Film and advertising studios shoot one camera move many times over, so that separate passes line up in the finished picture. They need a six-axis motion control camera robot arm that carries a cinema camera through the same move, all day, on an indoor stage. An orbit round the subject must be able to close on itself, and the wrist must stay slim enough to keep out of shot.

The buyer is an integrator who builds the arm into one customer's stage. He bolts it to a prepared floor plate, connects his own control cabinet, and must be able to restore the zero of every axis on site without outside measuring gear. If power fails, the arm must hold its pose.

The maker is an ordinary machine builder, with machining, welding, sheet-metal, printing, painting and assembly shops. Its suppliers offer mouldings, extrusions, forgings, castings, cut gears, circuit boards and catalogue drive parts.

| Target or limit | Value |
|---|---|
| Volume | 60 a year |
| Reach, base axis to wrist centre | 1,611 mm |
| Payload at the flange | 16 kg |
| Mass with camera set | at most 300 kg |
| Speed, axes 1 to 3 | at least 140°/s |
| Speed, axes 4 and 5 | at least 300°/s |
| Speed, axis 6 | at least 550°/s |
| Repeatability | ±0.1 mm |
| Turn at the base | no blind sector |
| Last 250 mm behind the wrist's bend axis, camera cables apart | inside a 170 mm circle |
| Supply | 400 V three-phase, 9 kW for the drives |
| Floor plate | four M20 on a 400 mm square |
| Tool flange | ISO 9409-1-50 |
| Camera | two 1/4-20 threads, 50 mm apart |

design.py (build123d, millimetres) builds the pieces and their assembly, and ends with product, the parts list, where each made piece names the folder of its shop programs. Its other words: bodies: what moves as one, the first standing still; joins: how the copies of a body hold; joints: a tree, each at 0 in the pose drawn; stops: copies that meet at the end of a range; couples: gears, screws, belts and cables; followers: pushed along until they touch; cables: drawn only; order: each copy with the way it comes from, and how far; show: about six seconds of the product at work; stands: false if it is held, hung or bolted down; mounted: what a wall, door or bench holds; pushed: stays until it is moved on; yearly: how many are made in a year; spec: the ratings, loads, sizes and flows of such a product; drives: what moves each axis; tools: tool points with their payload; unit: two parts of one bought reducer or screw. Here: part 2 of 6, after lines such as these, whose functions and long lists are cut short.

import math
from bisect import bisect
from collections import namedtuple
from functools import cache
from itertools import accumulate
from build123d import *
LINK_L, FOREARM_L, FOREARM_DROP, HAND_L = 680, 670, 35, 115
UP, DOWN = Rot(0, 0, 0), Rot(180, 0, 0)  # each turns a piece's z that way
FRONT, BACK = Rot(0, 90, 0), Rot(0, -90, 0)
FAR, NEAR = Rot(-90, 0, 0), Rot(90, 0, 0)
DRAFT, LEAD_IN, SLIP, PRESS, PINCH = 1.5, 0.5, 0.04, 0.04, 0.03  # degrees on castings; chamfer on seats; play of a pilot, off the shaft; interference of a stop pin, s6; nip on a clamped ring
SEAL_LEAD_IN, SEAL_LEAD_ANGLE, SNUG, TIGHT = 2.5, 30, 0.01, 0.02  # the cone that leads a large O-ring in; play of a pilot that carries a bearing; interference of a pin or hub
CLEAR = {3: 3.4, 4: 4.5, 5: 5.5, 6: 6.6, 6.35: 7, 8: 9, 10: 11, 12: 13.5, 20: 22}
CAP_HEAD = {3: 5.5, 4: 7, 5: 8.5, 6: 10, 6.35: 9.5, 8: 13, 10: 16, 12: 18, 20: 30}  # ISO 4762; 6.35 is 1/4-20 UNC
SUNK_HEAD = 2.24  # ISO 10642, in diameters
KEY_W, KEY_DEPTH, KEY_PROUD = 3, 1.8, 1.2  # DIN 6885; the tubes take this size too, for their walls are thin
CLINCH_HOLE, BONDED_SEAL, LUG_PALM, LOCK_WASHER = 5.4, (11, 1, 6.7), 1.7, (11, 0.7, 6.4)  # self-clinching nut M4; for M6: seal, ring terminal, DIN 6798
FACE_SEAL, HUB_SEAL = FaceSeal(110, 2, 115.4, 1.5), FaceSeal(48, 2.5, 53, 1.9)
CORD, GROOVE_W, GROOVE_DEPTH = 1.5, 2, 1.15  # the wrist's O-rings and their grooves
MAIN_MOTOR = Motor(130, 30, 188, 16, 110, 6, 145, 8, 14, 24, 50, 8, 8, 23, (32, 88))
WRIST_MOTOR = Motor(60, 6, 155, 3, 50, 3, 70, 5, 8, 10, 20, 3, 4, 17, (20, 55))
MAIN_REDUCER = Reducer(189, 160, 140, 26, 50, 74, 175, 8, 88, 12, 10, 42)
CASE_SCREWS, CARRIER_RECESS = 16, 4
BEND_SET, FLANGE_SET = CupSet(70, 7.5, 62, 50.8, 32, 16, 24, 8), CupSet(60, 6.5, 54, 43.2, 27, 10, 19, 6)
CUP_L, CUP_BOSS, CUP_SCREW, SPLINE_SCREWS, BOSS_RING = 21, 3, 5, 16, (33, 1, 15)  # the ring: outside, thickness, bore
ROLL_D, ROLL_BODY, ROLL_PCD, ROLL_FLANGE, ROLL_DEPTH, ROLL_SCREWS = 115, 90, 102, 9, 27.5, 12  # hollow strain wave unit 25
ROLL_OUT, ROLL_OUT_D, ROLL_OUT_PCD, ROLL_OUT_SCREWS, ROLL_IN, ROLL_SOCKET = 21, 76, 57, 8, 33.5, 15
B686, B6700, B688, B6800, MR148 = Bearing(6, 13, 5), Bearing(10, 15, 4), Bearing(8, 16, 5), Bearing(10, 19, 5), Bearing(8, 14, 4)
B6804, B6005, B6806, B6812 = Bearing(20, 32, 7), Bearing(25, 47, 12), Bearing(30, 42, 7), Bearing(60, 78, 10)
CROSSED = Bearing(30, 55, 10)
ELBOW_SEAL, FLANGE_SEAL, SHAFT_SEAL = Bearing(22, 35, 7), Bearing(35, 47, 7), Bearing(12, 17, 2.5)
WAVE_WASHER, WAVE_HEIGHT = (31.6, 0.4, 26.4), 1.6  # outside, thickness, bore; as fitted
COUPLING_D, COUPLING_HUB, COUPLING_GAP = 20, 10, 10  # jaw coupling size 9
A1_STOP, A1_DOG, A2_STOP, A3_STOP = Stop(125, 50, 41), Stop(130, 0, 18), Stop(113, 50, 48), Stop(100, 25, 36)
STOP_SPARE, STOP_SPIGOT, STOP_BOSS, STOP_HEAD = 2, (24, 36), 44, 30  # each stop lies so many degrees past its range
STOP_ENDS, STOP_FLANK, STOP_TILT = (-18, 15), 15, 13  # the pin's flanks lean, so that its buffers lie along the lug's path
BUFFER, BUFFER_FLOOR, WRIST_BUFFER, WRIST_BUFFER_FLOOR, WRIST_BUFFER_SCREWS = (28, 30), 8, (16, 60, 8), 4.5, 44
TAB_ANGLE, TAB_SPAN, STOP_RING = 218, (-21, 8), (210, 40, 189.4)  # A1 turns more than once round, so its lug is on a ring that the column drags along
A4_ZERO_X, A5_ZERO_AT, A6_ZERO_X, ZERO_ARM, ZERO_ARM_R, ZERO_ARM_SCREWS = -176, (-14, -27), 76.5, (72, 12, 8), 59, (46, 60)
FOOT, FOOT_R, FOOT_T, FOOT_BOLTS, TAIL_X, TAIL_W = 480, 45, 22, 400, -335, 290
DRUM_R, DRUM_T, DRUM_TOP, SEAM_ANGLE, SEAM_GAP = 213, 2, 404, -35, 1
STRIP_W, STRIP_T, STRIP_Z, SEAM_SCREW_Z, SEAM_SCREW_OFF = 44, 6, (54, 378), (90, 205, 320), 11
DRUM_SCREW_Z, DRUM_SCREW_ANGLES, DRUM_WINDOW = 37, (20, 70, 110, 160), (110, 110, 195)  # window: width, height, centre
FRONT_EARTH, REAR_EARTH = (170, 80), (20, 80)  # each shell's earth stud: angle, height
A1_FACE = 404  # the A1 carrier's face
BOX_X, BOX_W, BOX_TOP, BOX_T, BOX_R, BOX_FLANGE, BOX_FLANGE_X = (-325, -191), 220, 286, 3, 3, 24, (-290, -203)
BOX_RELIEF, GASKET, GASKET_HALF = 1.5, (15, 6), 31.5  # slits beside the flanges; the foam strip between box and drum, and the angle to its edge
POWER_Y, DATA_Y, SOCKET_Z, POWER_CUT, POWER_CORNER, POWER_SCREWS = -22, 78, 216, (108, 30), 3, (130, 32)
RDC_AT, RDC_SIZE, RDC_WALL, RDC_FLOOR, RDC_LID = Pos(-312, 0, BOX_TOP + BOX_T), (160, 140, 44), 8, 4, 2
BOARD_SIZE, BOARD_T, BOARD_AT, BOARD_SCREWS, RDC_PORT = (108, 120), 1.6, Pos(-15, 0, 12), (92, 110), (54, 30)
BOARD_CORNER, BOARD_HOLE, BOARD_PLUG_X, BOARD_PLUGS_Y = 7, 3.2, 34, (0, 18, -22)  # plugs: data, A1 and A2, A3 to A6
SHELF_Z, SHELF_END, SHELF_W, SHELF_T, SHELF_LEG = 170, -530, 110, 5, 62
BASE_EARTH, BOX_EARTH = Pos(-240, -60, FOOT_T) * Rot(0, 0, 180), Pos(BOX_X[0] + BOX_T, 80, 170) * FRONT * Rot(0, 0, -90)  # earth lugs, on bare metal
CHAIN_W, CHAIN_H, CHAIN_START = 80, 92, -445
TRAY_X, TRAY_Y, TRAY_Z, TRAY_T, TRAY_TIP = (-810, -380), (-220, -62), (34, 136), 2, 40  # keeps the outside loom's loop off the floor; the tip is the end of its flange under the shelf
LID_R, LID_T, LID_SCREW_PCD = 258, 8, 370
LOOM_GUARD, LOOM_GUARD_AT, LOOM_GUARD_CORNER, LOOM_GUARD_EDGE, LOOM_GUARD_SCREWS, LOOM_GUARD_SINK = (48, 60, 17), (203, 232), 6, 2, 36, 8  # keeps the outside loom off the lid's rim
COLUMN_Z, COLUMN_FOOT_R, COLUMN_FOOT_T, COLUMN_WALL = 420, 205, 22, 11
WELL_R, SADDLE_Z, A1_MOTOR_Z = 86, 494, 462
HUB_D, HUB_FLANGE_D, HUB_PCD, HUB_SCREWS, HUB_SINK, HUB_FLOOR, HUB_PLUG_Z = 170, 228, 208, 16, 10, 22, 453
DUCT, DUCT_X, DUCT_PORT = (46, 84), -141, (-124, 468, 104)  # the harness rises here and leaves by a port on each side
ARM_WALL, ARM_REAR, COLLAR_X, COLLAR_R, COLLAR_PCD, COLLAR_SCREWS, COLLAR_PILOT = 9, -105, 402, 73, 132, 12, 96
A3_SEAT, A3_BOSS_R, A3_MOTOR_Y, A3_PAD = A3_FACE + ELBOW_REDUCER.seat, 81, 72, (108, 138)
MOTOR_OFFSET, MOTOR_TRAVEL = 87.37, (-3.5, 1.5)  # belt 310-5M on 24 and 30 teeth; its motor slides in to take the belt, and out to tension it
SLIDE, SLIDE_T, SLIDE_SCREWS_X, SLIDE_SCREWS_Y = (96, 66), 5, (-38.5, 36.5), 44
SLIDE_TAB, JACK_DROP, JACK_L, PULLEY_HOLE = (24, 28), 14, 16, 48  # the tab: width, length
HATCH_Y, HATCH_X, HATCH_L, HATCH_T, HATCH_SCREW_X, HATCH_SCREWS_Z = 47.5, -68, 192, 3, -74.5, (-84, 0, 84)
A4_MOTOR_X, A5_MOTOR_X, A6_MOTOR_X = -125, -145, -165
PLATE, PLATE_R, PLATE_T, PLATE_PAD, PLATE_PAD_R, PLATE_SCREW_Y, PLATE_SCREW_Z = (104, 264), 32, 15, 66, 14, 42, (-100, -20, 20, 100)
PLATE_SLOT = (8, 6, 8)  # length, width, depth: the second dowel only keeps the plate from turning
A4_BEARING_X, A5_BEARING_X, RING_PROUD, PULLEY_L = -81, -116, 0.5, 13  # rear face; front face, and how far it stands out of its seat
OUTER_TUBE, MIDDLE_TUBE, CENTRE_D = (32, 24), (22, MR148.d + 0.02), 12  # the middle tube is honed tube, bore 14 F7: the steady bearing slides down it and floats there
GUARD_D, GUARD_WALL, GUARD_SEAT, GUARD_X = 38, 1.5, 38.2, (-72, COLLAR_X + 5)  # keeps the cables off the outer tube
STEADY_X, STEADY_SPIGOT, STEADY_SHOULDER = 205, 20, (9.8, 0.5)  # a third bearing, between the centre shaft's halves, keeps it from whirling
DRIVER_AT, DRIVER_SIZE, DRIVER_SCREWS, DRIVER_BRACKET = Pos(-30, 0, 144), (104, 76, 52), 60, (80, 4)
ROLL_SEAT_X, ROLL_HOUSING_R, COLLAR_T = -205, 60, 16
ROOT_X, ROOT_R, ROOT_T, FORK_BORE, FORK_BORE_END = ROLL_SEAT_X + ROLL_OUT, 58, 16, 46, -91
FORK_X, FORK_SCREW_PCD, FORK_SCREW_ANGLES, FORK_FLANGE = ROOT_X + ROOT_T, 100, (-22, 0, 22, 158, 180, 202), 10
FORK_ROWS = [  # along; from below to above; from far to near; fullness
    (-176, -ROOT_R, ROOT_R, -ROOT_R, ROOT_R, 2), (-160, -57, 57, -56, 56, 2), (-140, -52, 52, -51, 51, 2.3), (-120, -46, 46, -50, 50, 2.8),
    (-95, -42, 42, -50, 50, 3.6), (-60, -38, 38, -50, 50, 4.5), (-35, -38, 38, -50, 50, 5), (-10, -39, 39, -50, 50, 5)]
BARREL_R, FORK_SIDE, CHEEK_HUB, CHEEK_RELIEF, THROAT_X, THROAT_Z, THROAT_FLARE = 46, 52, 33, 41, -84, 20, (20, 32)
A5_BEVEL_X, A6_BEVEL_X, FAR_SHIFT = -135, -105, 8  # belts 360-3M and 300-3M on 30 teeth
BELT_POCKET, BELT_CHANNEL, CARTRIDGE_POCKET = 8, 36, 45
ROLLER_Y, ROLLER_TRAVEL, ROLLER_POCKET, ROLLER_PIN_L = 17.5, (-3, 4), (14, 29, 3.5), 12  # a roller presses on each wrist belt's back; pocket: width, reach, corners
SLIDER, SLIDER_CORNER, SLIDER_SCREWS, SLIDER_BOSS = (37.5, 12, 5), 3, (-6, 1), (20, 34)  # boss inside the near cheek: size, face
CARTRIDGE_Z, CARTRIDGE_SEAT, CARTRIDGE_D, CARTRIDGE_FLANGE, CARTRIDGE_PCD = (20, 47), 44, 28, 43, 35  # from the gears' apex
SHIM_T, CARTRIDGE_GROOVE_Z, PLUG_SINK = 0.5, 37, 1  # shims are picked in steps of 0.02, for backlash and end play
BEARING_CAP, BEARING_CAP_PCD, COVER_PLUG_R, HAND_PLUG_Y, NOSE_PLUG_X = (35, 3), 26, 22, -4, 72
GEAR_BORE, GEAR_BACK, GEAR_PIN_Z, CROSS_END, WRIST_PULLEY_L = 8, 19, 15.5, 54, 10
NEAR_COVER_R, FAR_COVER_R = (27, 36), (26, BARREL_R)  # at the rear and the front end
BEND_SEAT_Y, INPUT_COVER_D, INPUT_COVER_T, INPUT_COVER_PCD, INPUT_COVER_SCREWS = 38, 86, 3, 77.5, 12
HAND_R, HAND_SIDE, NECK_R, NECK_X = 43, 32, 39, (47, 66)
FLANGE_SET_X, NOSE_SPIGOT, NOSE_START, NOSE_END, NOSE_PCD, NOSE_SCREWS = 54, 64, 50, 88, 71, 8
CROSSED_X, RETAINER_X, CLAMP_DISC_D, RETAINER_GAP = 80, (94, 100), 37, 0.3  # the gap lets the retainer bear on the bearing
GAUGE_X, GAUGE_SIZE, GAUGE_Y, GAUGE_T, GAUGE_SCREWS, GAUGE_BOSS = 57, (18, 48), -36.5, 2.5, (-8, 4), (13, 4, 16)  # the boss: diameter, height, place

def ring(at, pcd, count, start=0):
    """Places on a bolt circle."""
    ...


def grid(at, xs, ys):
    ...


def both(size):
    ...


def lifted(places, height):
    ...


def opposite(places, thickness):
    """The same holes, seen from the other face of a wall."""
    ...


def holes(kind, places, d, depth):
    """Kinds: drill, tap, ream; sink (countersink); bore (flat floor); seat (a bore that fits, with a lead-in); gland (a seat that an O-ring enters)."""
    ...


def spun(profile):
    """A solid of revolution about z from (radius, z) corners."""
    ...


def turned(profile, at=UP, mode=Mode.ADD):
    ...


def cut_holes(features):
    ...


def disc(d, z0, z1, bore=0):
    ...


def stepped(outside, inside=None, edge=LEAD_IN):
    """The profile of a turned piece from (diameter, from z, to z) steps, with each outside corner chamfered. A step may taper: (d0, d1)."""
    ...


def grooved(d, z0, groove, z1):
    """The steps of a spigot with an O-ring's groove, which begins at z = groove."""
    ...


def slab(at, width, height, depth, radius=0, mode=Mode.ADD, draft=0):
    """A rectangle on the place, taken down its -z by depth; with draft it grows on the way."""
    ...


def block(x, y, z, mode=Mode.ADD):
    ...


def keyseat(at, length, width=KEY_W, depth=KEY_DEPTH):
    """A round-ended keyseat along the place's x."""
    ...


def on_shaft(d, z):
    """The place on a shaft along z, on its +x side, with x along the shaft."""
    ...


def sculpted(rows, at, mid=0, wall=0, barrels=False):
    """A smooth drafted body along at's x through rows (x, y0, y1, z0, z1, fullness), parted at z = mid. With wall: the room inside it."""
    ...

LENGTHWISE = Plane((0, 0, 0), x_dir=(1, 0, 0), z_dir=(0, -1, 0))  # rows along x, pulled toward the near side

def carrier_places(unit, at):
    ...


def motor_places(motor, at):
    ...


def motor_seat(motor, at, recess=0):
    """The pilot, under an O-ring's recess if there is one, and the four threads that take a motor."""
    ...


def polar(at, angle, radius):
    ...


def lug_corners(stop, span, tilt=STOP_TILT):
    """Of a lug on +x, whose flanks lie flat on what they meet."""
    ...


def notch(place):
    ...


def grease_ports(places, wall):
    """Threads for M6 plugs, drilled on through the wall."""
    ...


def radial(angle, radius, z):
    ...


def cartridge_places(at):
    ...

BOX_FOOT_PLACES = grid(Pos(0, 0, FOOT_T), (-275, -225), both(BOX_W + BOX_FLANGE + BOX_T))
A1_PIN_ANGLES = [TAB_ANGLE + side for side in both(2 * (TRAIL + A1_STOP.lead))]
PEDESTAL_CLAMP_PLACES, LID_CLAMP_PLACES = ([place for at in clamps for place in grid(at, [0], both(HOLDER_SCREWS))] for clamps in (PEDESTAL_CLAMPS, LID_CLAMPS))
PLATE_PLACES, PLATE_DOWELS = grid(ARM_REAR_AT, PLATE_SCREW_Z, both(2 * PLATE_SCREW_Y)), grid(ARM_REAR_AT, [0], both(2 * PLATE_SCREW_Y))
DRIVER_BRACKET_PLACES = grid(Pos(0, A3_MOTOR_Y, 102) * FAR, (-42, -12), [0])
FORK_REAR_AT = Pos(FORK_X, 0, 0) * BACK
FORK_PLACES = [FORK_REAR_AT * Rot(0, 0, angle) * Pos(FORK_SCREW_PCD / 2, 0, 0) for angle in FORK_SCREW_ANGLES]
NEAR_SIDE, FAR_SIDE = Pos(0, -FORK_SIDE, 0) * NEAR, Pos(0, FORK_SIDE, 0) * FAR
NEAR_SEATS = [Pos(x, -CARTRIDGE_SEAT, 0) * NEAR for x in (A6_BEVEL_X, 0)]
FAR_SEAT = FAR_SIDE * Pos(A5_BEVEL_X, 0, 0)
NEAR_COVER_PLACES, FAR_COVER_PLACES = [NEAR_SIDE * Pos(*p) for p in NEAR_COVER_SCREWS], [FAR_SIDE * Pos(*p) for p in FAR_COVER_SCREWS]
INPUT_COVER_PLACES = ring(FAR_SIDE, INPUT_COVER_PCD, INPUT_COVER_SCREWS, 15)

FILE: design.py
BELT_FLOORS = [FAR_SIDE * Pos(A5_BEVEL_X / 2, 0, 0), NEAR_SEATS[1] * Pos(A6_BEVEL_X / 2, 0, 0)]  # under the middle of each belt
SLIDER_PLACES = [place for at in BELT_FLOORS for place in grid(at, [0], SLIDER_SCREWS)]
FORK_HOLES = (holes("seat", FORK_REAR_AT, FORK_BORE, 7) + holes("drill", FORK_PLACES, CLEAR[5], FORK_FLANGE + 1)
              + holes("seat", NEAR_SEATS[0], CARTRIDGE_D, 29) + holes("seat", NEAR_SEATS[1], CARTRIDGE_D, 14) + holes("seat", FAR_SEAT, CARTRIDGE_D, 36)
              + holes("tap", [p for at in (*NEAR_SEATS, FAR_SEAT) for p in cartridge_places(at)], 3, 6)
              + holes("seat", FAR_SIDE, BEND_SET.d, FORK_SIDE - CHEEK_HUB + 1) + holes("tap", INPUT_COVER_PLACES + NEAR_COVER_PLACES + FAR_COVER_PLACES + SLIDER_PLACES, 3, 6.5))
FORK_POCKET, FORK_POCKET_FLOOR = (68, 54, 5.5), 41.5  # length, width, corners
FORK_POCKETS = [Pos(FORK_X + FORK_FLANGE + FORK_POCKET[0] / 2, 0, 0) * way * Pos(0, 0, FORK_POCKET_FLOOR) for way in (UP, DOWN)]  # floors under the flange screws' heads
FORK_PLUGS = [Pos(A5_BEVEL_X, 0, 0) * way * Pos(0, 0, FORK_POCKET_FLOOR) for way in (UP, DOWN)]
FORK_HOLES += grease_ports(FORK_PLUGS, FORK_POCKET_FLOOR - FORK_BORE / 2)
A5_ZERO_PLACE = NEAR_SIDE * Pos(*A5_ZERO_AT, 0)
WRIST_BUFFERS = [way * Pos(THROAT_X, 0, THROAT_Z) * Rot(0, math.degrees(math.atan2(*THROAT_FLARE[::-1])), 0) * Pos(-WRIST_BUFFER[0] / 2 - 1, 0, 0) for way in (UP, DOWN)]  # the hand's neck meets them
WRIST_BUFFER_PLACES = [place for at in WRIST_BUFFERS for place in grid(at, [0], both(WRIST_BUFFER_SCREWS))]
FORK_JIG_HOLES = holes("tap", WRIST_BUFFER_PLACES, 4, 9) + holes("tap", A5_ZERO_PLACE, 6, FORK_SIDE - CHEEK_HUB + 0.5)


def cover_outline(rear_x, radii, grow=0):
    """Two circles and their common tangents."""
    (r0, r1), tilt = (r + grow for r in radii), math.asin((radii[1] - radii[0]) / -rear_x)
    edge = lambda x, r, side: (x - r * math.sin(tilt), side * r * math.cos(tilt))
    with BuildSketch() as outline:
        with BuildLine():
            Line(edge(rear_x, r0, -1), edge(0, r1, -1))
            ThreePointArc(edge(0, r1, -1), (r1, 0), edge(0, r1, 1))
            Line(edge(0, r1, 1), edge(rear_x, r0, 1))
            ThreePointArc(edge(rear_x, r0, 1), (rear_x - r0, 0), edge(rear_x, r0, -1))
        make_face()
    return outline.sketch


@cache
def fork_outside(stock=0):
    lean = math.tan(math.radians(DRAFT))
    with BuildPart() as fork:
        add(sculpted(FORK_ROWS, LENGTHWISE))
        side, rim = FORK_SIDE + stock, BARREL_R + FORK_SIDE * lean
        turned([(0, -side), (BARREL_R - 5 - stock, -side), (BARREL_R - 1.5, -FORK_SIDE + 3.5), (BARREL_R, -FORK_SIDE + 8), (rim, 0), (BARREL_R - stock * lean, side), (0, side)], FAR)
        for at, rear, radii in ((NEAR_SIDE, A6_BEVEL_X, NEAR_COVER_R), (FAR_SIDE, A5_BEVEL_X, (FAR_COVER_R[0], BARREL_R - 1))):  # pads for the belt covers
            loft([at * Pos(0, 0, stock) * cover_outline(rear, radii, 0.5 - stock * lean), at * Pos(0, 0, -30) * cover_outline(rear, radii, 0.5 + 30 * lean)])
        with BuildSketch():
            rear = FORK_X - stock
            Polygon((rear, -65), (60, -65), (60, 65), (rear, 65), (rear - 65 * lean * bool(stock), 0), align=None)
        extrude(amount=70, both=True, mode=Mode.INTERSECT)
    return fork.part


@cache
def fork_rooms(stock=0, prints=0):
    """The gap in which the hand swings, and the room of the bevel gears."""
    with BuildPart() as gap:
        with BuildSketch(Plane.XZ):
            reach, back = BARREL_R + 6 + prints, THROAT_X - THROAT_FLARE[0]
            upper = [(reach, reach + 1), (back, reach + 1), (back, THROAT_Z + THROAT_FLARE[1]), (THROAT_X, THROAT_Z)]
            Polygon(*upper, *((x, -z) for x, z in upper[::-1]), align=None)
        extrude(amount=CHEEK_RELIEF, both=True)
        for way in (NEAR, FAR):
            turned([(0, CHEEK_HUB - stock), (BARREL_R - 2, CHEEK_HUB - stock), (BARREL_R - 1, CHEEK_RELIEF), (0, CHEEK_RELIEF)], way, Mode.SUBTRACT)
        size, face = SLIDER_BOSS
        slab(Pos(A6_BEVEL_X / 2 + size / 2, -face, 0) * FAR, 2 * size, size, CHEEK_RELIEF - face, 6, Mode.SUBTRACT, 20)
        turned(disc(BEND_SET.d - 8, 0, FORK_SIDE + 1 + prints), FAR)
    r, depth = FORK_BORE / 2, FORK_BORE_END - FORK_X
    gears = FORK_REAR_AT * spun([(0, 1 + prints), (r - 1 - stock / 2, 1 + prints), (r - 1 - stock / 2, -6), (r, -9), (r, 3 - depth), (r - 3, -depth), (0, -depth)])
    return gap.part, gears


def roller_pocket(at, height):
    """Room for a belt's roller, from the place upward."""
    width, reach, corner = ROLLER_POCKET
    slab(at * Pos(0, reach / 2, height), width, reach, height, corner, Mode.SUBTRACT)


@cache
def make_fork():
    with BuildPart() as fork:
        add(fork_outside())
        for room in fork_rooms():
            add(room, mode=Mode.SUBTRACT)
        block((FORK_X - 1, 0), (FORK_SIDE, 70), (-70, 70), Mode.SUBTRACT)
        with BuildSketch(Plane(NEAR_SIDE).offset(5)):  # the near belt's channel
            SlotCenterPoint((A6_BEVEL_X / 2, 0), (0, 0), BELT_CHANNEL)
            with Locations((A6_BEVEL_X, 0), (0, 0)):
                Circle(CARTRIDGE_POCKET / 2)
        extrude(amount=-BELT_POCKET - 5, mode=Mode.SUBTRACT)
        roller_pocket(BELT_FLOORS[1], BELT_POCKET + 5)
        for at in FORK_POCKETS:
            slab(at * Pos(0, 0, 20), *FORK_POCKET[:2], 20, FORK_POCKET[2], Mode.SUBTRACT)
        cut_holes(FORK_HOLES + FORK_JIG_HOLES)
    return fork.part


# ================================================================ sheet metal round the base
def arc_of(length, radius):
    return math.degrees(length / radius)


SEAM_OFF = arc_of(SEAM_SCREW_OFF, DRUM_R)
SHELL_SCREWS = [(angle, DRUM_SCREW_Z) for angle in DRUM_SCREW_ANGLES] + [(angle, z) for angle in (SEAM_OFF, 180 - SEAM_OFF) for z in SEAM_SCREW_Z]
SHELL_GAP = arc_of(SEAM_GAP / 2, DRUM_R)
WINDOW_ANGLES, WINDOW_Z = [side - SEAM_ANGLE for side in both(arc_of(DRUM_WINDOW[0], DRUM_R))], [DRUM_WINDOW[2] + end for end in both(DRUM_WINDOW[1])]
STRIP_HOLES = holes("tap", [radial(angle, DRUM_R, z) for angle in both(2 * SEAM_OFF) for z in SEAM_SCREW_Z], 5, STRIP_T + 1)


def rolled(inner, thickness, z, start, end, mode=Mode.ADD):
    with BuildSketch(Plane.XZ.rotated((0, 0, start)), mode=Mode.PRIVATE) as wall:
        with Locations((inner, z[0])):
            Rectangle(thickness, z[1] - z[0], align=Align.MIN)
    revolve(wall.sketch, Axis.Z, end - start, mode=mode)


def drum_shell(earth, window):
    with BuildPart() as shell:
        rolled(DRUM_R, DRUM_T, (FOOT_T, DRUM_TOP), SHELL_GAP, 180 - SHELL_GAP)
        cut_holes(holes("bore", [radial(angle, DRUM_R + DRUM_T + 1, z) for angle, z in SHELL_SCREWS], CLEAR[5], DRUM_T + 2))
        cut_holes(holes("bore", radial(earth[0], DRUM_R + DRUM_T + 1, earth[1]), CLEAR[6], DRUM_T + 2))
        if window:  # the harness enters here
            rolled(DRUM_R - 1, DRUM_T + 2, WINDOW_Z, *WINDOW_ANGLES, Mode.SUBTRACT)
    return shell.part


def make_front_drum_shell():
    return drum_shell(FRONT_EARTH, False)


@cache
def make_rear_drum_shell():
    return drum_shell(REAR_EARTH, True)


def make_seam_strip():
    with BuildPart() as strip:
        rolled(DRUM_R - STRIP_T, STRIP_T, STRIP_Z, *both(arc_of(STRIP_W, DRUM_R)))
        cut_holes(STRIP_HOLES)
    return strip.part


def folded(plane, corners, thickness, radius, length):
    """Sheet along a centre line with rounded bends, drawn on the plane and taken along its normal."""
    with BuildSketch(plane, mode=Mode.PRIVATE) as edge:
        with BuildLine():
            FilletPolyline(*corners, radius=radius + thickness / 2)
        trace(line_width=thickness)
    extrude(edge.sketch, length, dir=plane.z_dir)


PANEL_AT = Pos(BOX_X[0], 0, 0) * BACK  # x up, y across
POWER_AT, DATA_AT = PANEL_AT * Pos(SOCKET_Z, POWER_Y, 0), PANEL_AT * Pos(SOCKET_Z, DATA_Y, 0)
POWER_PLACES = grid(POWER_AT, both(POWER_SCREWS[1]), both(POWER_SCREWS[0]))
SHELF_PLACES = grid(PANEL_AT, (SHELF_Z - 50, SHELF_Z - 26), both(SHELF_W - 30))
CHAIN_PLACES = grid(Pos(0, 0, SHELF_Z) * DOWN, (CHAIN_START - 65, CHAIN_START - 20), both(CHAIN_W - 36))
BOX_LID_PLACES = grid(Pos(0, 0, BOX_TOP), (-277, -218), both(BOX_W - 30))
BOX_NUT_HOLES = holes("drill", BOX_LID_PLACES + POWER_PLACES, CLINCH_HOLE, BOX_T + 1)
DATA_HOLE, BOX_LID_GAP = 23.5, 4
RDC_PLACES, RDC_LID_PLACES = grid(UP, (5, 32), both(64)), grid(Pos(0, 0, RDC_SIZE[2]), both(RDC_SIZE[0] - 40), both(RDC_SIZE[1] - RDC_WALL))
BOARD_PLACES = grid(BOARD_AT, both(BOARD_SCREWS[0]), both(BOARD_SCREWS[1]))
LID_NUT_HOLES = holes("drill", [RDC_AT * place for place in RDC_PLACES], CLINCH_HOLE, BOX_T + 1)
RDC_POCKETS = ((RDC_SIZE[0] - 2 * RDC_WALL, RDC_SIZE[1] - 2 * RDC_WALL, BOARD_AT.position.Z), (RDC_SIZE[0] - 2 * RDC_WALL, BOARD_SCREWS[1] - 10, RDC_FLOOR))  # length, width, floor
RDC_CORNER, RDC_POCKET_CORNER = 10, 8.5
RDC_HOLES = (holes("drill", lifted(RDC_PLACES, RDC_FLOOR), CLEAR[4], RDC_FLOOR + 1) + holes("tap", BOARD_PLACES, 3, 7) + holes("tap", RDC_LID_PLACES, 4, 9)
             + holes("bore", Pos(RDC_PORT[0], 0, RDC_FLOOR), RDC_PORT[1], RDC_FLOOR + 0.5))

def make_connector_box():
    half, t = BOX_W / 2, BOX_T / 2
    low, high = FOOT_T + BOX_T + BOX_R, BOX_TOP - BOX_T - BOX_R
    with BuildPart() as box:
        folded(Plane.XY.offset(FOOT_T), [(BOX_X[1], t - half), (BOX_X[0] + t, t - half), (BOX_X[0] + t, half - t), (BOX_X[1], half - t)], BOX_T, BOX_R, BOX_TOP - FOOT_T)
        for z in ((FOOT_T, low), (high, BOX_TOP)):  # the slits that this leaves are filled with sealant after coating
            block((BOX_FLANGE_X[0] - BOX_RELIEF, BOX_FLANGE_X[1] + BOX_RELIEF), both(BOX_W + 2), z, Mode.SUBTRACT)
        for side in (-1, 1):  # feet outward, lid flanges inward
            edge = [(half + BOX_T + BOX_FLANGE, FOOT_T + t), (half - t, FOOT_T + t), (half - t, BOX_TOP - t), (half - BOX_FLANGE, BOX_TOP - t)]
            folded(Plane.YZ.offset(BOX_FLANGE_X[0]), [(side * y, z) for y, z in edge], BOX_T, BOX_R, BOX_FLANGE_X[1] - BOX_FLANGE_X[0])
        slab(POWER_AT, *POWER_CUT[::-1], BOX_T, POWER_CORNER, Mode.SUBTRACT)
        cut_holes(holes("bore", lifted(BOX_FOOT_PLACES, BOX_T) + SHELF_PLACES + [BOX_EARTH], CLEAR[6], BOX_T) + holes("bore", DATA_AT, DATA_HOLE, BOX_T) + BOX_NUT_HOLES)
    return box.part


def make_box_lid():
    with BuildPart() as lid:
        with BuildSketch(Plane.XY.offset(BOX_TOP)):
            with Locations((sum(BOX_X) / 2, 0)):
                RectangleRounded(BOX_X[1] - BOX_X[0], BOX_W + 6, 2)
            Circle(DRUM_R + DRUM_T + BOX_LID_GAP, mode=Mode.SUBTRACT)
        extrude(amount=BOX_T)
        cut_holes(holes("bore", lifted(BOX_LID_PLACES, BOX_T), CLEAR[4], BOX_T) + holes("bore", RDC_AT * Pos(RDC_PORT[0], 0, 0), RDC_PORT[1], BOX_T) + LID_NUT_HOLES)
    return lid.part


def make_carrier_shelf():
    t = SHELF_T / 2
    with BuildPart() as shelf:
        folded(Plane.XZ.offset(-SHELF_W / 2), [(SHELF_END, SHELF_Z - t), (BOX_X[0] - t, SHELF_Z - t), (BOX_X[0] - t, SHELF_Z - SHELF_LEG)], SHELF_T, SHELF_T, SHELF_W)
        cut_holes(holes("bore", lifted(SHELF_PLACES + CHAIN_PLACES, SHELF_T), CLEAR[6], SHELF_T))
    return shelf.part


def make_cable_tray():
    (back, front), (outer, inner), (low, rim), t = TRAY_X, TRAY_Y, TRAY_Z, TRAY_T / 2
    top = SHELF_Z - SHELF_T - t
    with BuildPart() as tray:  # it hangs under the shelf by the carrier's screws
        folded(Plane.YZ.offset(back), [(TRAY_TIP, top), (inner - t, top), (inner - t, low + t), (outer + t, low + t), (outer + t, rim)], TRAY_T, TRAY_T, front - back)
        block((back - 1, SHELF_END), (inner - 5, TRAY_TIP + 1), (rim, SHELF_Z), Mode.SUBTRACT)
        for x in (back + TRAY_T, front):  # the ends are welded in
            slab(Pos(x, (outer + inner) / 2, (low + t + rim) / 2) * FRONT, rim - low - t, inner - outer - TRAY_T, TRAY_T, TRAY_T + t)
        cut_holes(holes("bore", lifted(CHAIN_PLACES, SHELF_T + TRAY_T), CLEAR[6], TRAY_T))
    return tray.part


def make_resolver_box():
    length, width, height = RDC_SIZE
    with BuildPart() as box:
        slab(Pos(0, 0, height), length, width, height, RDC_CORNER)
        for length, width, floor in RDC_POCKETS:  # the ledge between them carries the board
            slab(Pos(0, 0, height), length, width, height - floor, RDC_POCKET_CORNER, Mode.SUBTRACT)
        cut_holes(RDC_HOLES)
    return box.part


def make_resolver_lid():
    with BuildPart() as lid:
        slab(Pos(0, 0, RDC_SIZE[2] + RDC_LID), *RDC_SIZE[:2], RDC_LID, RDC_CORNER)
        cut_holes(holes("bore", lifted(RDC_LID_PLACES, RDC_LID), CLEAR[4], RDC_LID))
    return lid.part


def make_resolver_board():
    with BuildPart() as board:
        slab(Pos(0, 0, BOARD_T), *BOARD_SIZE, BOARD_T, BOARD_CORNER)
        cut_holes(holes("bore", grid(Pos(0, 0, BOARD_T), both(BOARD_SCREWS[0]), both(BOARD_SCREWS[1])), BOARD_HOLE, BOARD_T))
    return board.part


# ================================================================ column and link fittings
LID_BORE = HUB_FLANGE_D + 4
LID_NOTCHES = [(180, DUCT[0] / 2 - DUCT_X, DUCT[1], 15), (TAB_ANGLE - 180, A1_DOG.r + 21, STOP_BOSS, 4), (A1_PIN_ANGLES[1], A1_STOP.r + 6, 12, 5)]  # for harness, dog and gauge: angle, reach, width, corners
LOOM_GUARD_PLACES = grid(Pos(0, 0, LOOM_GUARD[2]), [0], both(LOOM_GUARD_SCREWS))
LOOM_GUARD_HOLES = holes("bore", LOOM_GUARD_PLACES, 10, LOOM_GUARD_SINK) + holes("drill", LOOM_GUARD_PLACES, CLEAR[5], LOOM_GUARD[2] + 1)
LID_TAPS = holes("tap", LID_CLAMP_PLACES + grid(polar(Pos(0, 0, LID_T), *LOOM_GUARD_AT), [0], both(LOOM_GUARD_SCREWS)), 5, LID_T + 1)
HUB_UNDER, HUB_TOP = A1_FACE - CARRIER_RECESS - COLUMN_Z, A1_MOTOR_Z - COLUMN_Z
HUB_STEPS = ([(HUB_FLANGE_D, HUB_UNDER, 0), (HUB_D - 3 * SLIP, 0, HUB_TOP)],
             [(MAIN_REDUCER.carrier, HUB_UNDER, A1_FACE - COLUMN_Z), (MAIN_REDUCER.bore + 4, A1_FACE - COLUMN_Z, A1_FACE - COLUMN_Z + HUB_FLOOR), 
              (MAIN_MOTOR.pilot, A1_FACE - COLUMN_Z + HUB_FLOOR, HUB_TOP - FACE_SEAL.depth), (FACE_SEAL.d, HUB_TOP - FACE_SEAL.depth, HUB_TOP)])
HUB_PLUG = Pos(0, -HUB_D / 2, HUB_PLUG_Z - COLUMN_Z) * NEAR
HUB_HOLES = (holes("drill", ring(UP, HUB_PCD, HUB_SCREWS, 180 / HUB_SCREWS), CLEAR[8], 1 - HUB_UNDER) + holes("tap", motor_places(MAIN_MOTOR, Pos(0, 0, HUB_TOP)), 8, 20)
             + holes("drill", carrier_places(MAIN_REDUCER, Pos(0, 0, A1_FACE - COLUMN_Z + HUB_FLOOR)), CLEAR[12], HUB_FLOOR + 1)
             + holes("tap", HUB_PLUG, 8, 12.5) + holes("drill", HUB_PLUG, 6.8, (HUB_D - MAIN_MOTOR.pilot) / 2 + 1))
HUB_SINKS = holes("bore", ring(Pos(0, 0, HUB_UNDER) * DOWN, HUB_PCD, HUB_SCREWS, 180 / HUB_SCREWS), CAP_HEAD[8] + 1, HUB_SINK)  # the stop ring runs under the heads
STOP_FLANKS = [polar(Pos(0, 0, STOP_HEAD / 2), angle, STOP_FLANK) * FRONT for angle in both(180 + 2 * STOP_TILT)]
STOP_SIDE = [(x, (STOP_FLANK + x * math.sin(math.radians(STOP_TILT))) / math.cos(math.radians(STOP_TILT))) for x in STOP_ENDS]
STOP_CORNERS = [(x, -y) for x, y in STOP_SIDE] + STOP_SIDE[::-1]
STOP_PIN_HOLES = holes("tap", STOP_FLANKS, 6, 9.5) + notch(Pos(0, 0, STOP_HEAD))


def lathe_piece(steps, features=(), keyseats=()):
    """A turned piece with its holes and its keyseats (diameter, z, length)."""
    with BuildPart() as piece:
        turned(stepped(*steps))
        cut_holes(features)
        for d, z, length in keyseats:
            keyseat(on_shaft(d, z), length)
    return piece.part


def make_turning_lid():
    with BuildPart() as lid:
        with BuildSketch():
            Circle(LID_R)
            Circle(LID_BORE / 2, mode=Mode.SUBTRACT)
            for angle, reach, width, corner in LID_NOTCHES:
                with Locations(polar(UP, angle, reach / 2)):
                    RectangleRounded(reach, width, corner, mode=Mode.SUBTRACT)
            with PolarLocations(LID_SCREW_PCD / 2, 6, 30):
                Circle(CLEAR[6] / 2, mode=Mode.SUBTRACT)
        extrude(amount=LID_T)
        cut_holes(LID_TAPS)
    return lid.part


def make_loom_guard():
    with BuildPart() as guard:
        slab(Pos(0, 0, LOOM_GUARD[2]), *LOOM_GUARD, LOOM_GUARD_CORNER)
        chamfer(guard.faces().sort_by(Axis.Z)[-1].edges(), LOOM_GUARD_EDGE)
        cut_holes(LOOM_GUARD_HOLES)
    return guard.part


def make_column_hub():
    with BuildPart() as hub:
        add(lathe_piece(HUB_STEPS, HUB_HOLES + HUB_SINKS))
        turned(disc(FACE_SEAL.d, 0, FACE_SEAL.depth, FACE_SEAL.bore), Pos(0, 0, A1_FACE - COLUMN_Z), Mode.SUBTRACT)  # the O-ring lies outside the carrier's screws
    return hub.part


@cache
def make_stop_pin():
    with BuildPart() as pin:
        with BuildSketch():
            Polygon(*STOP_CORNERS, align=None)
        extrude(amount=STOP_HEAD)
        turned(stepped([(STOP_SPIGOT[0] + PRESS, -STOP_SPIGOT[1], 1)]))
        cut_holes(STOP_PIN_HOLES)
    return pin.part


def make_stop_ring():
    (d, height, bore), tab = STOP_RING, lug_corners(A1_DOG, TAB_SPAN, -STOP_TILT)
    with BuildPart() as trailer:  # it turns on the reducer's case
        with BuildSketch():
            Circle(d / 2)
            Polygon((0, tab[0][1]), *tab, (0, tab[-1][1]), align=None)
        extrude(amount=height)
        cut_holes(holes("seat", [DOWN, Pos(0, 0, height)], bore, height))
    return trailer.part


# ================================================================ behind the elbow
WRIST_MOTORS = [(A4_MOTOR_X, -MOTOR_OFFSET), (A5_MOTOR_X, MOTOR_OFFSET), (A6_MOTOR_X, 0)]
PLATE_BACK = Pos(ARM_REAR - PLATE_T, 0, 0) * BACK
PLATE_BELT = (58, -29, MOTOR_OFFSET + 26, 24)  # the upper belt's pocket: width, from, to, corners
SLIDES_AT = [Pos(x, 0, z) * BACK * Rot(0, 0, 180 * (z < 0)) for x, z in WRIST_MOTORS[:2]]  # on the motor's face, with x away from A4
SLIDE_PLACES = grid(UP, SLIDE_SCREWS_X, both(SLIDE_SCREWS_Y))
SLIDE_TAB_X = SLIDE[0] / 2 + 2 * SLIDE_T  # its outer face
SLIDE_HOLES = holes("tap", motor_places(WRIST_MOTOR, UP), WRIST_MOTOR.screw, SLIDE_T + 1) + holes("tap", Pos(SLIDE_TAB_X, 0, -JACK_DROP) * FRONT, 5, SLIDE_T + 1)
SLIDE_SLOTS = [(place.position.X - sum(MOTOR_TRAVEL) / 2, place.position.Y) for place in SLIDE_PLACES]
SLIDE_SLOT, SLIDE_BORE = MOTOR_TRAVEL[1] - MOTOR_TRAVEL[0] + CLEAR[5], WRIST_MOTOR.pilot + 0.3
JACKS = [at * Pos(PLATE[1] / 2 - MOTOR_OFFSET + JACK_L, 0, -JACK_DROP) * FRONT for at in SLIDES_AT]  # each bears on the plate's end
BELT_FLOOR_X = A5_BEARING_X - RING_PROUD
FLOAT_X = A5_BEARING_X - B6804.width - WAVE_HEIGHT  # the middle tube's rear bearing slides in its seat, against a wave washer
PLATE_DOWEL_AT, PLATE_SLOT_AT = opposite(PLATE_DOWELS, 0)
PLATE_HOLES = (holes("drill", lifted(PLATE_PLACES, PLATE_T), CLEAR[6], PLATE_T + 1) + holes("ream", PLATE_DOWEL_AT, 6, 8)
               + motor_seat(WRIST_MOTOR, Pos(A6_MOTOR_X, 0, 0) * BACK)
               + [hole for at in lifted(SLIDES_AT, -SLIDE_T) for hole in holes("bore", at * Pos(sum(MOTOR_TRAVEL) / 2, 0, 0), PULLEY_HOLE, ARM_REAR - at.position.X + 0.5)
                  + holes("tap", [at * place for place in SLIDE_PLACES], 5, PLATE_T + 1)]
               + holes("bore", Pos(A6_MOTOR_X, 0, 0) * BACK, 27, FLOAT_X - A6_MOTOR_X + 0.5) + holes("seat", Pos(BELT_FLOOR_X, 0, 0) * FRONT, B6804.sliding_seat, BELT_FLOOR_X - FLOAT_X))
DRIVER_PLACES = grid(DRIVER_AT * DOWN, [0], both(DRIVER_SCREWS / 2))
DRIVER_LEG_Z, DRIVER_TIP_Y = 91, -36
ROLL_IN_X = FOREARM_L + ROLL_SEAT_X - ROLL_IN
A4_PULLEY_END, CLIP_GROOVE_D, CLIP_GROOVE_W = A4_BEARING_X - PULLEY_L, 28.6, 1.6  # DIN 471, 30
OUTER_STEPS = ([(B6806.journal, A4_PULLEY_END - 4.5, A4_PULLEY_END - CLIP_GROOVE_W), (CLIP_GROOVE_D, A4_PULLEY_END - CLIP_GROOVE_W, A4_PULLEY_END), (B6806.journal, A4_PULLEY_END, A4_BEARING_X + B6806.width),
                (OUTER_TUBE[0], A4_BEARING_X + B6806.width, ROLL_IN_X), (B6806.bore - SLIP, ROLL_IN_X, ROLL_IN_X + ROLL_SOCKET - 0.5)],
               [(OUTER_TUBE[1], A4_PULLEY_END - 4.5, ROLL_IN_X + ROLL_SOCKET - 0.5)])
OUTER_KEYS = [(B6806.bore, A4_BEARING_X - PULLEY_L / 2, 10), (B6806.bore, ROLL_IN_X + 7, 10)]
MIDDLE_X = (A5_BEARING_X - B6804.width, FOREARM_L + A5_BEVEL_X - 7)
ROOT_BEARING_X = FOREARM_L + ROOT_X + 3
MIDDLE_STEPS = ([(B6804.journal, MIDDLE_X[0], A5_BEARING_X + PULLEY_L), (MIDDLE_TUBE[0], A5_BEARING_X + PULLEY_L, ROOT_BEARING_X), (B6804.journal, ROOT_BEARING_X, MIDDLE_X[1])],
                [(B6700.bonded_seat, MIDDLE_X[0], MIDDLE_X[0] + B6700.width), (MIDDLE_TUBE[1], MIDDLE_X[0] + B6700.width, MIDDLE_X[1] - B6700.width), (B6700.bonded_seat, MIDDLE_X[1] - B6700.width, MIDDLE_X[1])])
MIDDLE_KEYS = [(B6804.bore, A5_BEARING_X + PULLEY_L / 2, 10), (B6804.bore, FOREARM_L + A5_BEVEL_X - 20, 16)]
COUPLING_X = A6_MOTOR_X + WRIST_MOTOR.shaft_l + COUPLING_GAP / 2
CENTRE_X = (COUPLING_X + COUPLING_GAP / 2, MIDDLE_X[0] + B6700.width, MIDDLE_X[1] - B6700.width, FOREARM_L + A6_BEVEL_X)
STEADY_FRONT, PIN_D = STEADY_X + MR148.width, 2.5
CENTRE_STEPS = ([(MR148.journal, STEADY_X - STEADY_SPIGOT, STEADY_FRONT), (STEADY_SHOULDER[0], STEADY_FRONT, STEADY_FRONT + STEADY_SHOULDER[1]), (CENTRE_D, STEADY_FRONT + STEADY_SHOULDER[1], CENTRE_X[2] - 2),
                 (11.4, CENTRE_X[2] - 2, CENTRE_X[2]), (B6700.journal, CENTRE_X[2], CENTRE_X[3] - GEAR_BACK), (GEAR_BORE, CENTRE_X[3] - GEAR_BACK, CENTRE_X[3] - 8)],)
REAR_CENTRE_STEPS = ([(B6700.journal, *CENTRE_X[:2]), (11.4, CENTRE_X[1], CENTRE_X[1] + 2), (CENTRE_D, CENTRE_X[1] + 2, STEADY_X - STEADY_SHOULDER[1]), (STEADY_SHOULDER[0], STEADY_X - STEADY_SHOULDER[1], STEADY_X)],)
CENTRE_KEYS, SHAFT_PIN = [(B6700.bore, CENTRE_X[0] + COUPLING_HUB / 2, 6)], Pos(0, CENTRE_D / 2, STEADY_X - STEADY_SPIGOT / 2) * FAR
CENTRE_HOLES = holes("drill", [Pos(0, GEAR_BORE / 2, CENTRE_X[3] - GEAR_PIN_Z) * FAR, SHAFT_PIN * Pos(0, 0, (MR148.bore - CENTRE_D) / 2)], PIN_D, GEAR_BORE + 1)
REAR_CENTRE_HOLES = holes("ream", Pos(0, 0, STEADY_X), MR148.bore - TIGHT, STEADY_SPIGOT + 1) + holes("drill", SHAFT_PIN, PIN_D, CENTRE_D + 1)
GEAR_SPACER_X = (MIDDLE_X[1], CENTRE_X[3] - GEAR_BACK)  # it takes the mitre gear's thrust to the front bearing's inner ring
GEAR_SPACER_STEPS = ([(11.4, GEAR_SPACER_X[0], GEAR_SPACER_X[0] + 1), (13, GEAR_SPACER_X[0] + 1, GEAR_SPACER_X[1])], [(10.1, *GEAR_SPACER_X)], 0.1)


def make_motor_plate():
    width, height = PLATE
    with BuildPart() as plate:
        slab(PLATE_BACK, height, width, PLATE_T, PLATE_R)
        slab(Pos(A6_MOTOR_X, 0, (height - PLATE_PAD) / 4) * BACK, (height + PLATE_PAD) / 2, PLATE_PAD, ARM_REAR - PLATE_T - A6_MOTOR_X, PLATE_PAD_R)  # the pad of A6's motor, and A5's
        block((A6_MOTOR_X, A5_MOTOR_X + SLIDE_T), both(width), (PLATE_PAD / 2, height), Mode.SUBTRACT)
        across, low, high, corner = PLATE_BELT
        slab(Pos(ARM_REAR, 0, (low + high) / 2) * FRONT, high - low, across, ARM_REAR - BELT_FLOOR_X, corner, Mode.SUBTRACT)
        keyseat(PLATE_SLOT_AT * Rot(0, 0, 90), *PLATE_SLOT)
        cut_holes(PLATE_HOLES)
    return plate.part


@cache
def make_motor_slide():
    (length, width), (tab_w, tab_l), t = SLIDE, SLIDE_TAB, SLIDE_T / 2
    with BuildPart() as slide:
        with BuildSketch():
            RectangleRounded(length, width, SLIDE_T)
            Circle(SLIDE_BORE / 2, mode=Mode.SUBTRACT)
            with Locations(*SLIDE_SLOTS):
                SlotOverall(SLIDE_SLOT, CLEAR[5], mode=Mode.SUBTRACT)
        extrude(amount=-SLIDE_T)
        folded(Plane.XZ.offset(-tab_w / 2), [(length / 2 - SLIDE_T, -t), (SLIDE_TAB_X - t, -t), (SLIDE_TAB_X - t, -tab_l)], SLIDE_T, SLIDE_T, tab_w)  # it takes the jack screw
        cut_holes(SLIDE_HOLES)
    return slide.part


def make_belt_hatch():
    with BuildPart() as hatch:
        slab(Pos((ARM_REAR + HATCH_X) / 2, 0, HATCH_T), HATCH_X - ARM_REAR - 1, HATCH_L, HATCH_T, 3)
        cut_holes(holes("bore", grid(Pos(0, 0, HATCH_T), [HATCH_SCREW_X], HATCH_SCREWS_Z), CLEAR[4], HATCH_T))
    return hatch.part


def make_driver_bracket():
    (width, t), (x, _, z) = DRIVER_BRACKET, DRIVER_AT.position
    with BuildPart() as bracket:
        folded(Plane.YZ.offset(x - width / 2), [(A3_MOTOR_Y + t / 2, DRIVER_LEG_Z), (A3_MOTOR_Y + t / 2, z - t / 2), (DRIVER_TIP_Y, z - t / 2)], t, t, width)
        cut_holes(holes("bore", lifted(DRIVER_BRACKET_PLACES + DRIVER_PLACES, t), CLEAR[5], t))
    return bracket.part


def make_outer_tube():
    return lathe_piece(OUTER_STEPS, keyseats=OUTER_KEYS)


def make_middle_tube():
    return lathe_piece(MIDDLE_STEPS, keyseats=MIDDLE_KEYS)


def make_centre_shaft():
    return lathe_piece(CENTRE_STEPS, CENTRE_HOLES)


def make_rear_centre_shaft():
    return lathe_piece(REAR_CENTRE_STEPS, REAR_CENTRE_HOLES, CENTRE_KEYS)


def make_gear_spacer():
    return lathe_piece(GEAR_SPACER_STEPS)


def make_guard_tube():
    with BuildPart() as tube:
        turned(disc(GUARD_D, *GUARD_X, GUARD_D - 2 * GUARD_WALL))
    return tube.part


def keyway_floor(bore, width=KEY_W):
    return bore / 2 + 0.4 * width + 0.2


def keyway(bore, z0, z1, width=KEY_W):
    """A hub's keyway on its +x side."""
    block((0, keyway_floor(bore, width)), both(width), (z0, z1), Mode.SUBTRACT)


# ================================================================ the wrist
WRIST_COLLAR_X = COLLAR_X - FOREARM_L
ROLL_PLACES = ring(Pos(0, 0, ROLL_SEAT_X), ROLL_PCD, ROLL_SCREWS)
WRIST_HOUSING_STEPS = ([(COLLAR_PILOT - SLIP, WRIST_COLLAR_X - 5, WRIST_COLLAR_X), (2 * COLLAR_R, WRIST_COLLAR_X, WRIST_COLLAR_X + COLLAR_T), (2 * ROLL_HOUSING_R, WRIST_COLLAR_X + COLLAR_T, ROLL_SEAT_X)],
                       [(GUARD_SEAT, WRIST_COLLAR_X - 5, GUARD_X[1] - FOREARM_L), (80, GUARD_X[1] - FOREARM_L, ROLL_SEAT_X - ROLL_DEPTH - 1), (ROLL_BODY, ROLL_SEAT_X - ROLL_DEPTH - 1, ROLL_SEAT_X)])
WRIST_HOUSING_HOLES = holes("drill", ring(Pos(0, 0, WRIST_COLLAR_X) * DOWN, COLLAR_PCD, COLLAR_SCREWS, 15), CLEAR[6], COLLAR_T + 1) + holes("tap", ROLL_PLACES, 4, 9)
ZERO_ARM_AT = radial(90, ZERO_ARM_R, A4_ZERO_X)  # x runs back along the wrist
ZERO_ARM_END, ZERO_ARM_PLACES = A4_ZERO_X - ZERO_ARM[0] + ZERO_ARM[1] / 2 - 1, grid(UP, ZERO_ARM_SCREWS, [0])
ZERO_ARM_TAPS, ROOT_NOTCH = holes("tap", [ZERO_ARM_AT * place for place in ZERO_ARM_PLACES], 4, 9.5), notch(radial(90, ROOT_R, A4_ZERO_X))
ROOT_SINK, ROOT_PLACES = 5, ring(Pos(0, 0, FORK_X), ROLL_OUT_PCD, ROLL_OUT_SCREWS, 22.5)
ROOT_GROOVE_X = FORK_X + 1.5
ROOT_STEPS = ([(2 * ROOT_R, ROOT_X, FORK_X), *grooved(FORK_BORE - SLIP, FORK_X, ROOT_GROOVE_X, FORK_X + 5)], [(B6804.seat, ROOT_X, ROOT_X + 3 + B6804.width), (27, ROOT_X + 3 + B6804.width, FORK_X + 5)], 0.3)
ROOT_HOLES = (holes("bore", ROOT_PLACES, 8, ROOT_SINK) + holes("drill", ROOT_PLACES, CLEAR[4], ROOT_T + 1)
              + holes("tap", [Rot(0, 0, angle) * Pos(FORK_SCREW_PCD / 2, 0, FORK_X) for angle in FORK_SCREW_ANGLES], 5, ROOT_T + 1))
CARTRIDGE_STEP = HAND_SIDE  # the hand's near bearing sits on the thin end
CARTRIDGE_BACK, CARTRIDGE_FLOAT = CARTRIDGE_SEAT + SHIM_T, 0.02  # the inner spacer is longer than the shoulders lie apart
CARTRIDGE_SHOULDERS = (CARTRIDGE_Z[0] + B6800.width, CARTRIDGE_Z[1] - B6800.width - CARTRIDGE_FLOAT)
CARTRIDGE_SEAL_Z, SEAL_SHOULDER_D = CARTRIDGE_Z[1] - B6800.width - SHAFT_SEAL.width - 0.5, SHAFT_SEAL.d - 1
CARTRIDGE_STEPS = ([(B6005.sliding_journal, CARTRIDGE_Z[0], CARTRIDGE_STEP), *grooved(CARTRIDGE_D - SNUG, CARTRIDGE_STEP, CARTRIDGE_GROOVE_Z, CARTRIDGE_BACK), (CARTRIDGE_FLANGE, CARTRIDGE_BACK, CARTRIDGE_Z[1])],
                   [(B6800.bonded_seat, CARTRIDGE_Z[0], CARTRIDGE_SHOULDERS[0]), (SEAL_SHOULDER_D, CARTRIDGE_SHOULDERS[0], CARTRIDGE_SEAL_Z), (SHAFT_SEAL.d, CARTRIDGE_SEAL_Z, CARTRIDGE_SHOULDERS[1]),
                    (B6800.bonded_seat, CARTRIDGE_SHOULDERS[1], CARTRIDGE_Z[1])], 0.3)
SHOULDER_D = SHAFT_SEAL.bore  # bears on a 6800's inner ring only
CROSS_STEPS = ([(GEAR_BORE, 8, GEAR_BACK), (SHOULDER_D, GEAR_BACK, CARTRIDGE_Z[0]), (B6800.journal, CARTRIDGE_Z[0], CROSS_END - 0.1)],)
CROSS_KEYS = [(B6800.bore, CROSS_END - 3.8, 6)]
CROSS_HOLES = holes("tap", Pos(0, 0, CROSS_END - 0.1), 4, 8.5) + holes("drill", Pos(0, GEAR_BORE / 2, GEAR_PIN_Z) * FAR, PIN_D, GEAR_BORE + 1)
SPACER_STEPS = ([(SHOULDER_D, CARTRIDGE_Z[0] + B6800.width, CARTRIDGE_Z[1] - B6800.width)], [(10.1, CARTRIDGE_Z[0] + B6800.width, CARTRIDGE_Z[1] - B6800.width)], 0.2)
CUP_Y, BEND_BEARING_Y, COVER_TOP = BEND_SEAT_Y - CUP_L, HAND_SIDE - 1 - B6812.width, FORK_SIDE + INPUT_COVER_T
TRUNNION_STEPS = ([(B6812.sliding_journal, BEND_BEARING_Y, HAND_SIDE - 1), (65, HAND_SIDE - 1, HAND_SIDE), (BEND_SET.d - SNUG, HAND_SIDE, BEND_SEAT_Y)], [(54, BEND_BEARING_Y, BEND_SEAT_Y)], 0.3)
TRUNNION_HOLES = holes("tap", ring(Pos(0, 0, BEND_SEAT_Y), BEND_SET.pcd, SPLINE_SCREWS), 3, 4)  # screwed to spline and cover, it stops where the cover meets the fork
SPLINE_TOP = BEND_SEAT_Y + BEND_SET.width
COVER_GROOVE_Y, COVER_RECESS_Y, COVER_BEARING_Y, CAP_Y = SPLINE_TOP + 2.5, SPLINE_TOP + 1, SPLINE_TOP + 2, SPLINE_TOP + 2 + B6800.width
CAP_TOP = CAP_Y + BEARING_CAP[1]
INPUT_COVER_STEPS = ([*grooved(BEND_SET.d - SNUG, SPLINE_TOP, COVER_GROOVE_Y, FORK_SIDE), (INPUT_COVER_D, FORK_SIDE, COVER_TOP)],
                     [(53, SPLINE_TOP, COVER_RECESS_Y), (17, COVER_RECESS_Y, COVER_BEARING_Y), (B6800.sliding_seat, COVER_BEARING_Y, CAP_Y), (BEARING_CAP[0] + SLIP, CAP_Y, COVER_TOP)], 0.3)
CAP_STEPS = ([(BEARING_CAP[0], CAP_Y, CAP_TOP)], [(SEAL_SHOULDER_D, CAP_Y, CAP_TOP - SHAFT_SEAL.width), (SHAFT_SEAL.d, CAP_TOP - SHAFT_SEAL.width, CAP_TOP)], 0.3)
INPUT_END = CROSS_END + FAR_SHIFT - 0.1
INPUT_STEPS = ([(B688.journal, CUP_Y - 3, CUP_Y + 2), (B6800.bore, CUP_Y + 2, BEND_SEAT_Y - 2), (SHOULDER_D, BEND_SEAT_Y - 2, BEND_SEAT_Y), (B6800.journal, BEND_SEAT_Y, INPUT_END)],)
INPUT_KEYS, INPUT_HOLES = [(B6800.bore, BEND_SEAT_Y + 4, 6), (B6800.bore, CROSS_KEYS[0][1] + FAR_SHIFT, 6)], holes("tap", Pos(0, 0, INPUT_END), 4, 8.5)


def sunk(places, d, depth):
    """Holes for countersunk screws."""
    return holes("drill", places, CLEAR[d], depth + 1) + holes("sink", places, SUNK_HEAD * d, 0)


ZERO_ARM_HOLES = sunk(lifted(ZERO_ARM_PLACES, ZERO_ARM[2]), 4, ZERO_ARM[2]) + holes("tap", Pos(0, 0, ZERO_ARM[2]), 6, ZERO_ARM[2] + 1)
CARTRIDGE_HOLES = sunk(cartridge_places(Pos(0, 0, CARTRIDGE_Z[1])), 3, CARTRIDGE_Z[1] - CARTRIDGE_BACK)
BEND_SPLINE_PLACES = ring(Pos(0, 0, COVER_TOP), BEND_SET.pcd, SPLINE_SCREWS)
CAP_PLACES, COVER_PLUG = ring(Pos(0, 0, CAP_TOP), BEARING_CAP_PCD, 3, 60), Pos(COVER_PLUG_R, 0, COVER_TOP)

INPUT_COVER_HOLES = (sunk(BEND_SPLINE_PLACES, 3, COVER_TOP - SPLINE_TOP) + sunk(ring(Pos(0, 0, COVER_TOP), INPUT_COVER_PCD, INPUT_COVER_SCREWS, 15), 3, INPUT_COVER_T)
                     + holes("tap", lifted(CAP_PLACES, -BEARING_CAP[1]), 3, CAP_Y - COVER_RECESS_Y + 0.5) + holes("tap", COVER_PLUG, 6, COVER_TOP - COVER_RECESS_Y + 0.5))
CAP_HOLES = sunk(CAP_PLACES, 3, BEARING_CAP[1])
SLIDER_SLOT = (SLIDER_SCREWS[0] - ROLLER_Y - ROLLER_TRAVEL[1], SLIDER_SCREWS[1] - ROLLER_Y - ROLLER_TRAVEL[0])  # its two centres, from the roller
SLIDER_HOLES = holes("ream", Pos(0, 0, SLIDER[2]), B686.bore, SLIDER[2] + 1)
NECK_AT, CUP_AT, GAUGE_AT = Pos(NECK_X[1], 0, 0) * FRONT, Pos(0, CUP_Y, 0) * FAR, Pos(GAUGE_X, GAUGE_Y, 0) * NEAR
HAND_SEAT, HAND_WEB = Pos(CARTRIDGE_SEAT, 0, 0) * FRONT, 7
HAND_SLANT = math.asin((HAND_R - NECK_R) / NECK_X[0])
HAND_CONE = [(NECK_R, NECK_X[0]), (NECK_R + 15, NECK_X[0] - 26)]  # eases the body's corners into the neck
GAUGE_PLACES = grid(UP, [0], GAUGE_SCREWS)
NEAR_BEARING_FLOOR, HAND_ROOM, RING_RELIEF = Pos(0, B6005.width - HAND_SIDE, 0) * NEAR, 30, 0.5
HAND_PLUGS = [Pos(0, HAND_PLUG_Y, 0) * way * Pos(0, 0, HAND_R) for way in (UP, DOWN)]
HAND_JIG_HOLES = grease_ports(HAND_PLUGS, HAND_R - HAND_ROOM / 2)
HAND_HOLES = (holes("seat", NECK_AT, NOSE_SPIGOT, NECK_X[1] - NOSE_START + 0.5) + holes("bore", Pos(NOSE_START - 0.5, 0, 0) * FRONT, 60.6, NOSE_START - 0.5 - CARTRIDGE_SEAT)
              + holes("seat", HAND_SEAT, CARTRIDGE_D, CARTRIDGE_SEAT - CARTRIDGE_STEP + 0.5) + holes("bore", HAND_SEAT, 25.6, CARTRIDGE_SEAT - GEAR_BACK) + holes("bore", HAND_SEAT, 22.4, CARTRIDGE_SEAT - 6)
              + holes("tap", cartridge_places(HAND_SEAT), 3, 6) + holes("tap", ring(NECK_AT, NOSE_PCD, NOSE_SCREWS, 22.5), 3, 8.5)
              + holes("seat", Pos(0, HAND_SIDE, 0) * FAR, B6812.seat, HAND_SIDE - BEND_BEARING_Y) + holes("bore", Pos(0, BEND_BEARING_Y, 0) * FAR, 70, RING_RELIEF) + holes("bore", Pos(0, BEND_BEARING_Y, 0) * FAR, 54, BEND_BEARING_Y - CUP_Y)
              + holes("seat", CUP_AT, B688.seat, 3) + holes("drill", CUP_AT, 12, HAND_WEB + 1) + holes("tap", ring(CUP_AT, BEND_SET.boss_pcd, BEND_SET.boss_n, 22.5), CUP_SCREW, HAND_WEB + 0.5)
              + holes("seat", Pos(0, -HAND_SIDE, 0) * NEAR, B6005.seat, B6005.width) + holes("bore", NEAR_BEARING_FLOOR, 40, RING_RELIEF) + holes("bore", NEAR_BEARING_FLOOR, HAND_ROOM, HAND_SIDE - B6005.width + CUP_Y - HAND_WEB)
              + holes("tap", [GAUGE_AT * place for place in GAUGE_PLACES], 3, 7) + notch(A5_ZERO_PLACE * Pos(0, 0, HAND_SIDE - FORK_SIDE)))
GAUGE_HOLES = sunk(lifted(GAUGE_PLACES, GAUGE_T), 3, GAUGE_T)
FLANGE_SPLINE_PLACES = ring(Pos(0, 0, FLANGE_SET_X) * DOWN, FLANGE_SET.pcd, SPLINE_SCREWS)
NOSE_FACE, NOSE_GROOVE_X, NOSE_BORE = NOSE_END - RETAINER_GAP, NECK_X[1] - 5, 47
NOSE_SEAL_X, NOSE_PLUGS = NOSE_END - GROOVE_DEPTH, [radial(angle, NECK_R, NOSE_PLUG_X) for angle in (0, 180)]
NOSE_STEPS = ([*grooved(NOSE_SPIGOT - SLIP, NOSE_START, NOSE_GROOVE_X, NECK_X[1]), (2 * NECK_R, NECK_X[1], NOSE_FACE)],
              [(FLANGE_SET.d, NOSE_START, FLANGE_SET_X), (NOSE_BORE, FLANGE_SET_X, CROSSED_X), (CROSSED.sliding_seat, CROSSED_X, NOSE_SEAL_X), (CROSSED.d + 2 * GROOVE_W, NOSE_SEAL_X, NOSE_FACE)], 0.3)
NOSE_JIG_HOLES = grease_ports(NOSE_PLUGS, NECK_R - NOSE_BORE / 2) + holes("tap", radial(90, NECK_R, A6_ZERO_X), 6, NECK_R - NOSE_BORE / 2 + 0.5)
NOSE_HOLES = holes("tap", FLANGE_SPLINE_PLACES, 3, 7.5) + holes("drill", ring(Pos(0, 0, NOSE_FACE), NOSE_PCD, NOSE_SCREWS, 22.5), CLEAR[3], NOSE_END - NECK_X[1] + 0.5)
CROSSED_END, SEAL_X = CROSSED_X + CROSSED.width - PINCH, RETAINER_X[1] - FLANGE_SEAL.width
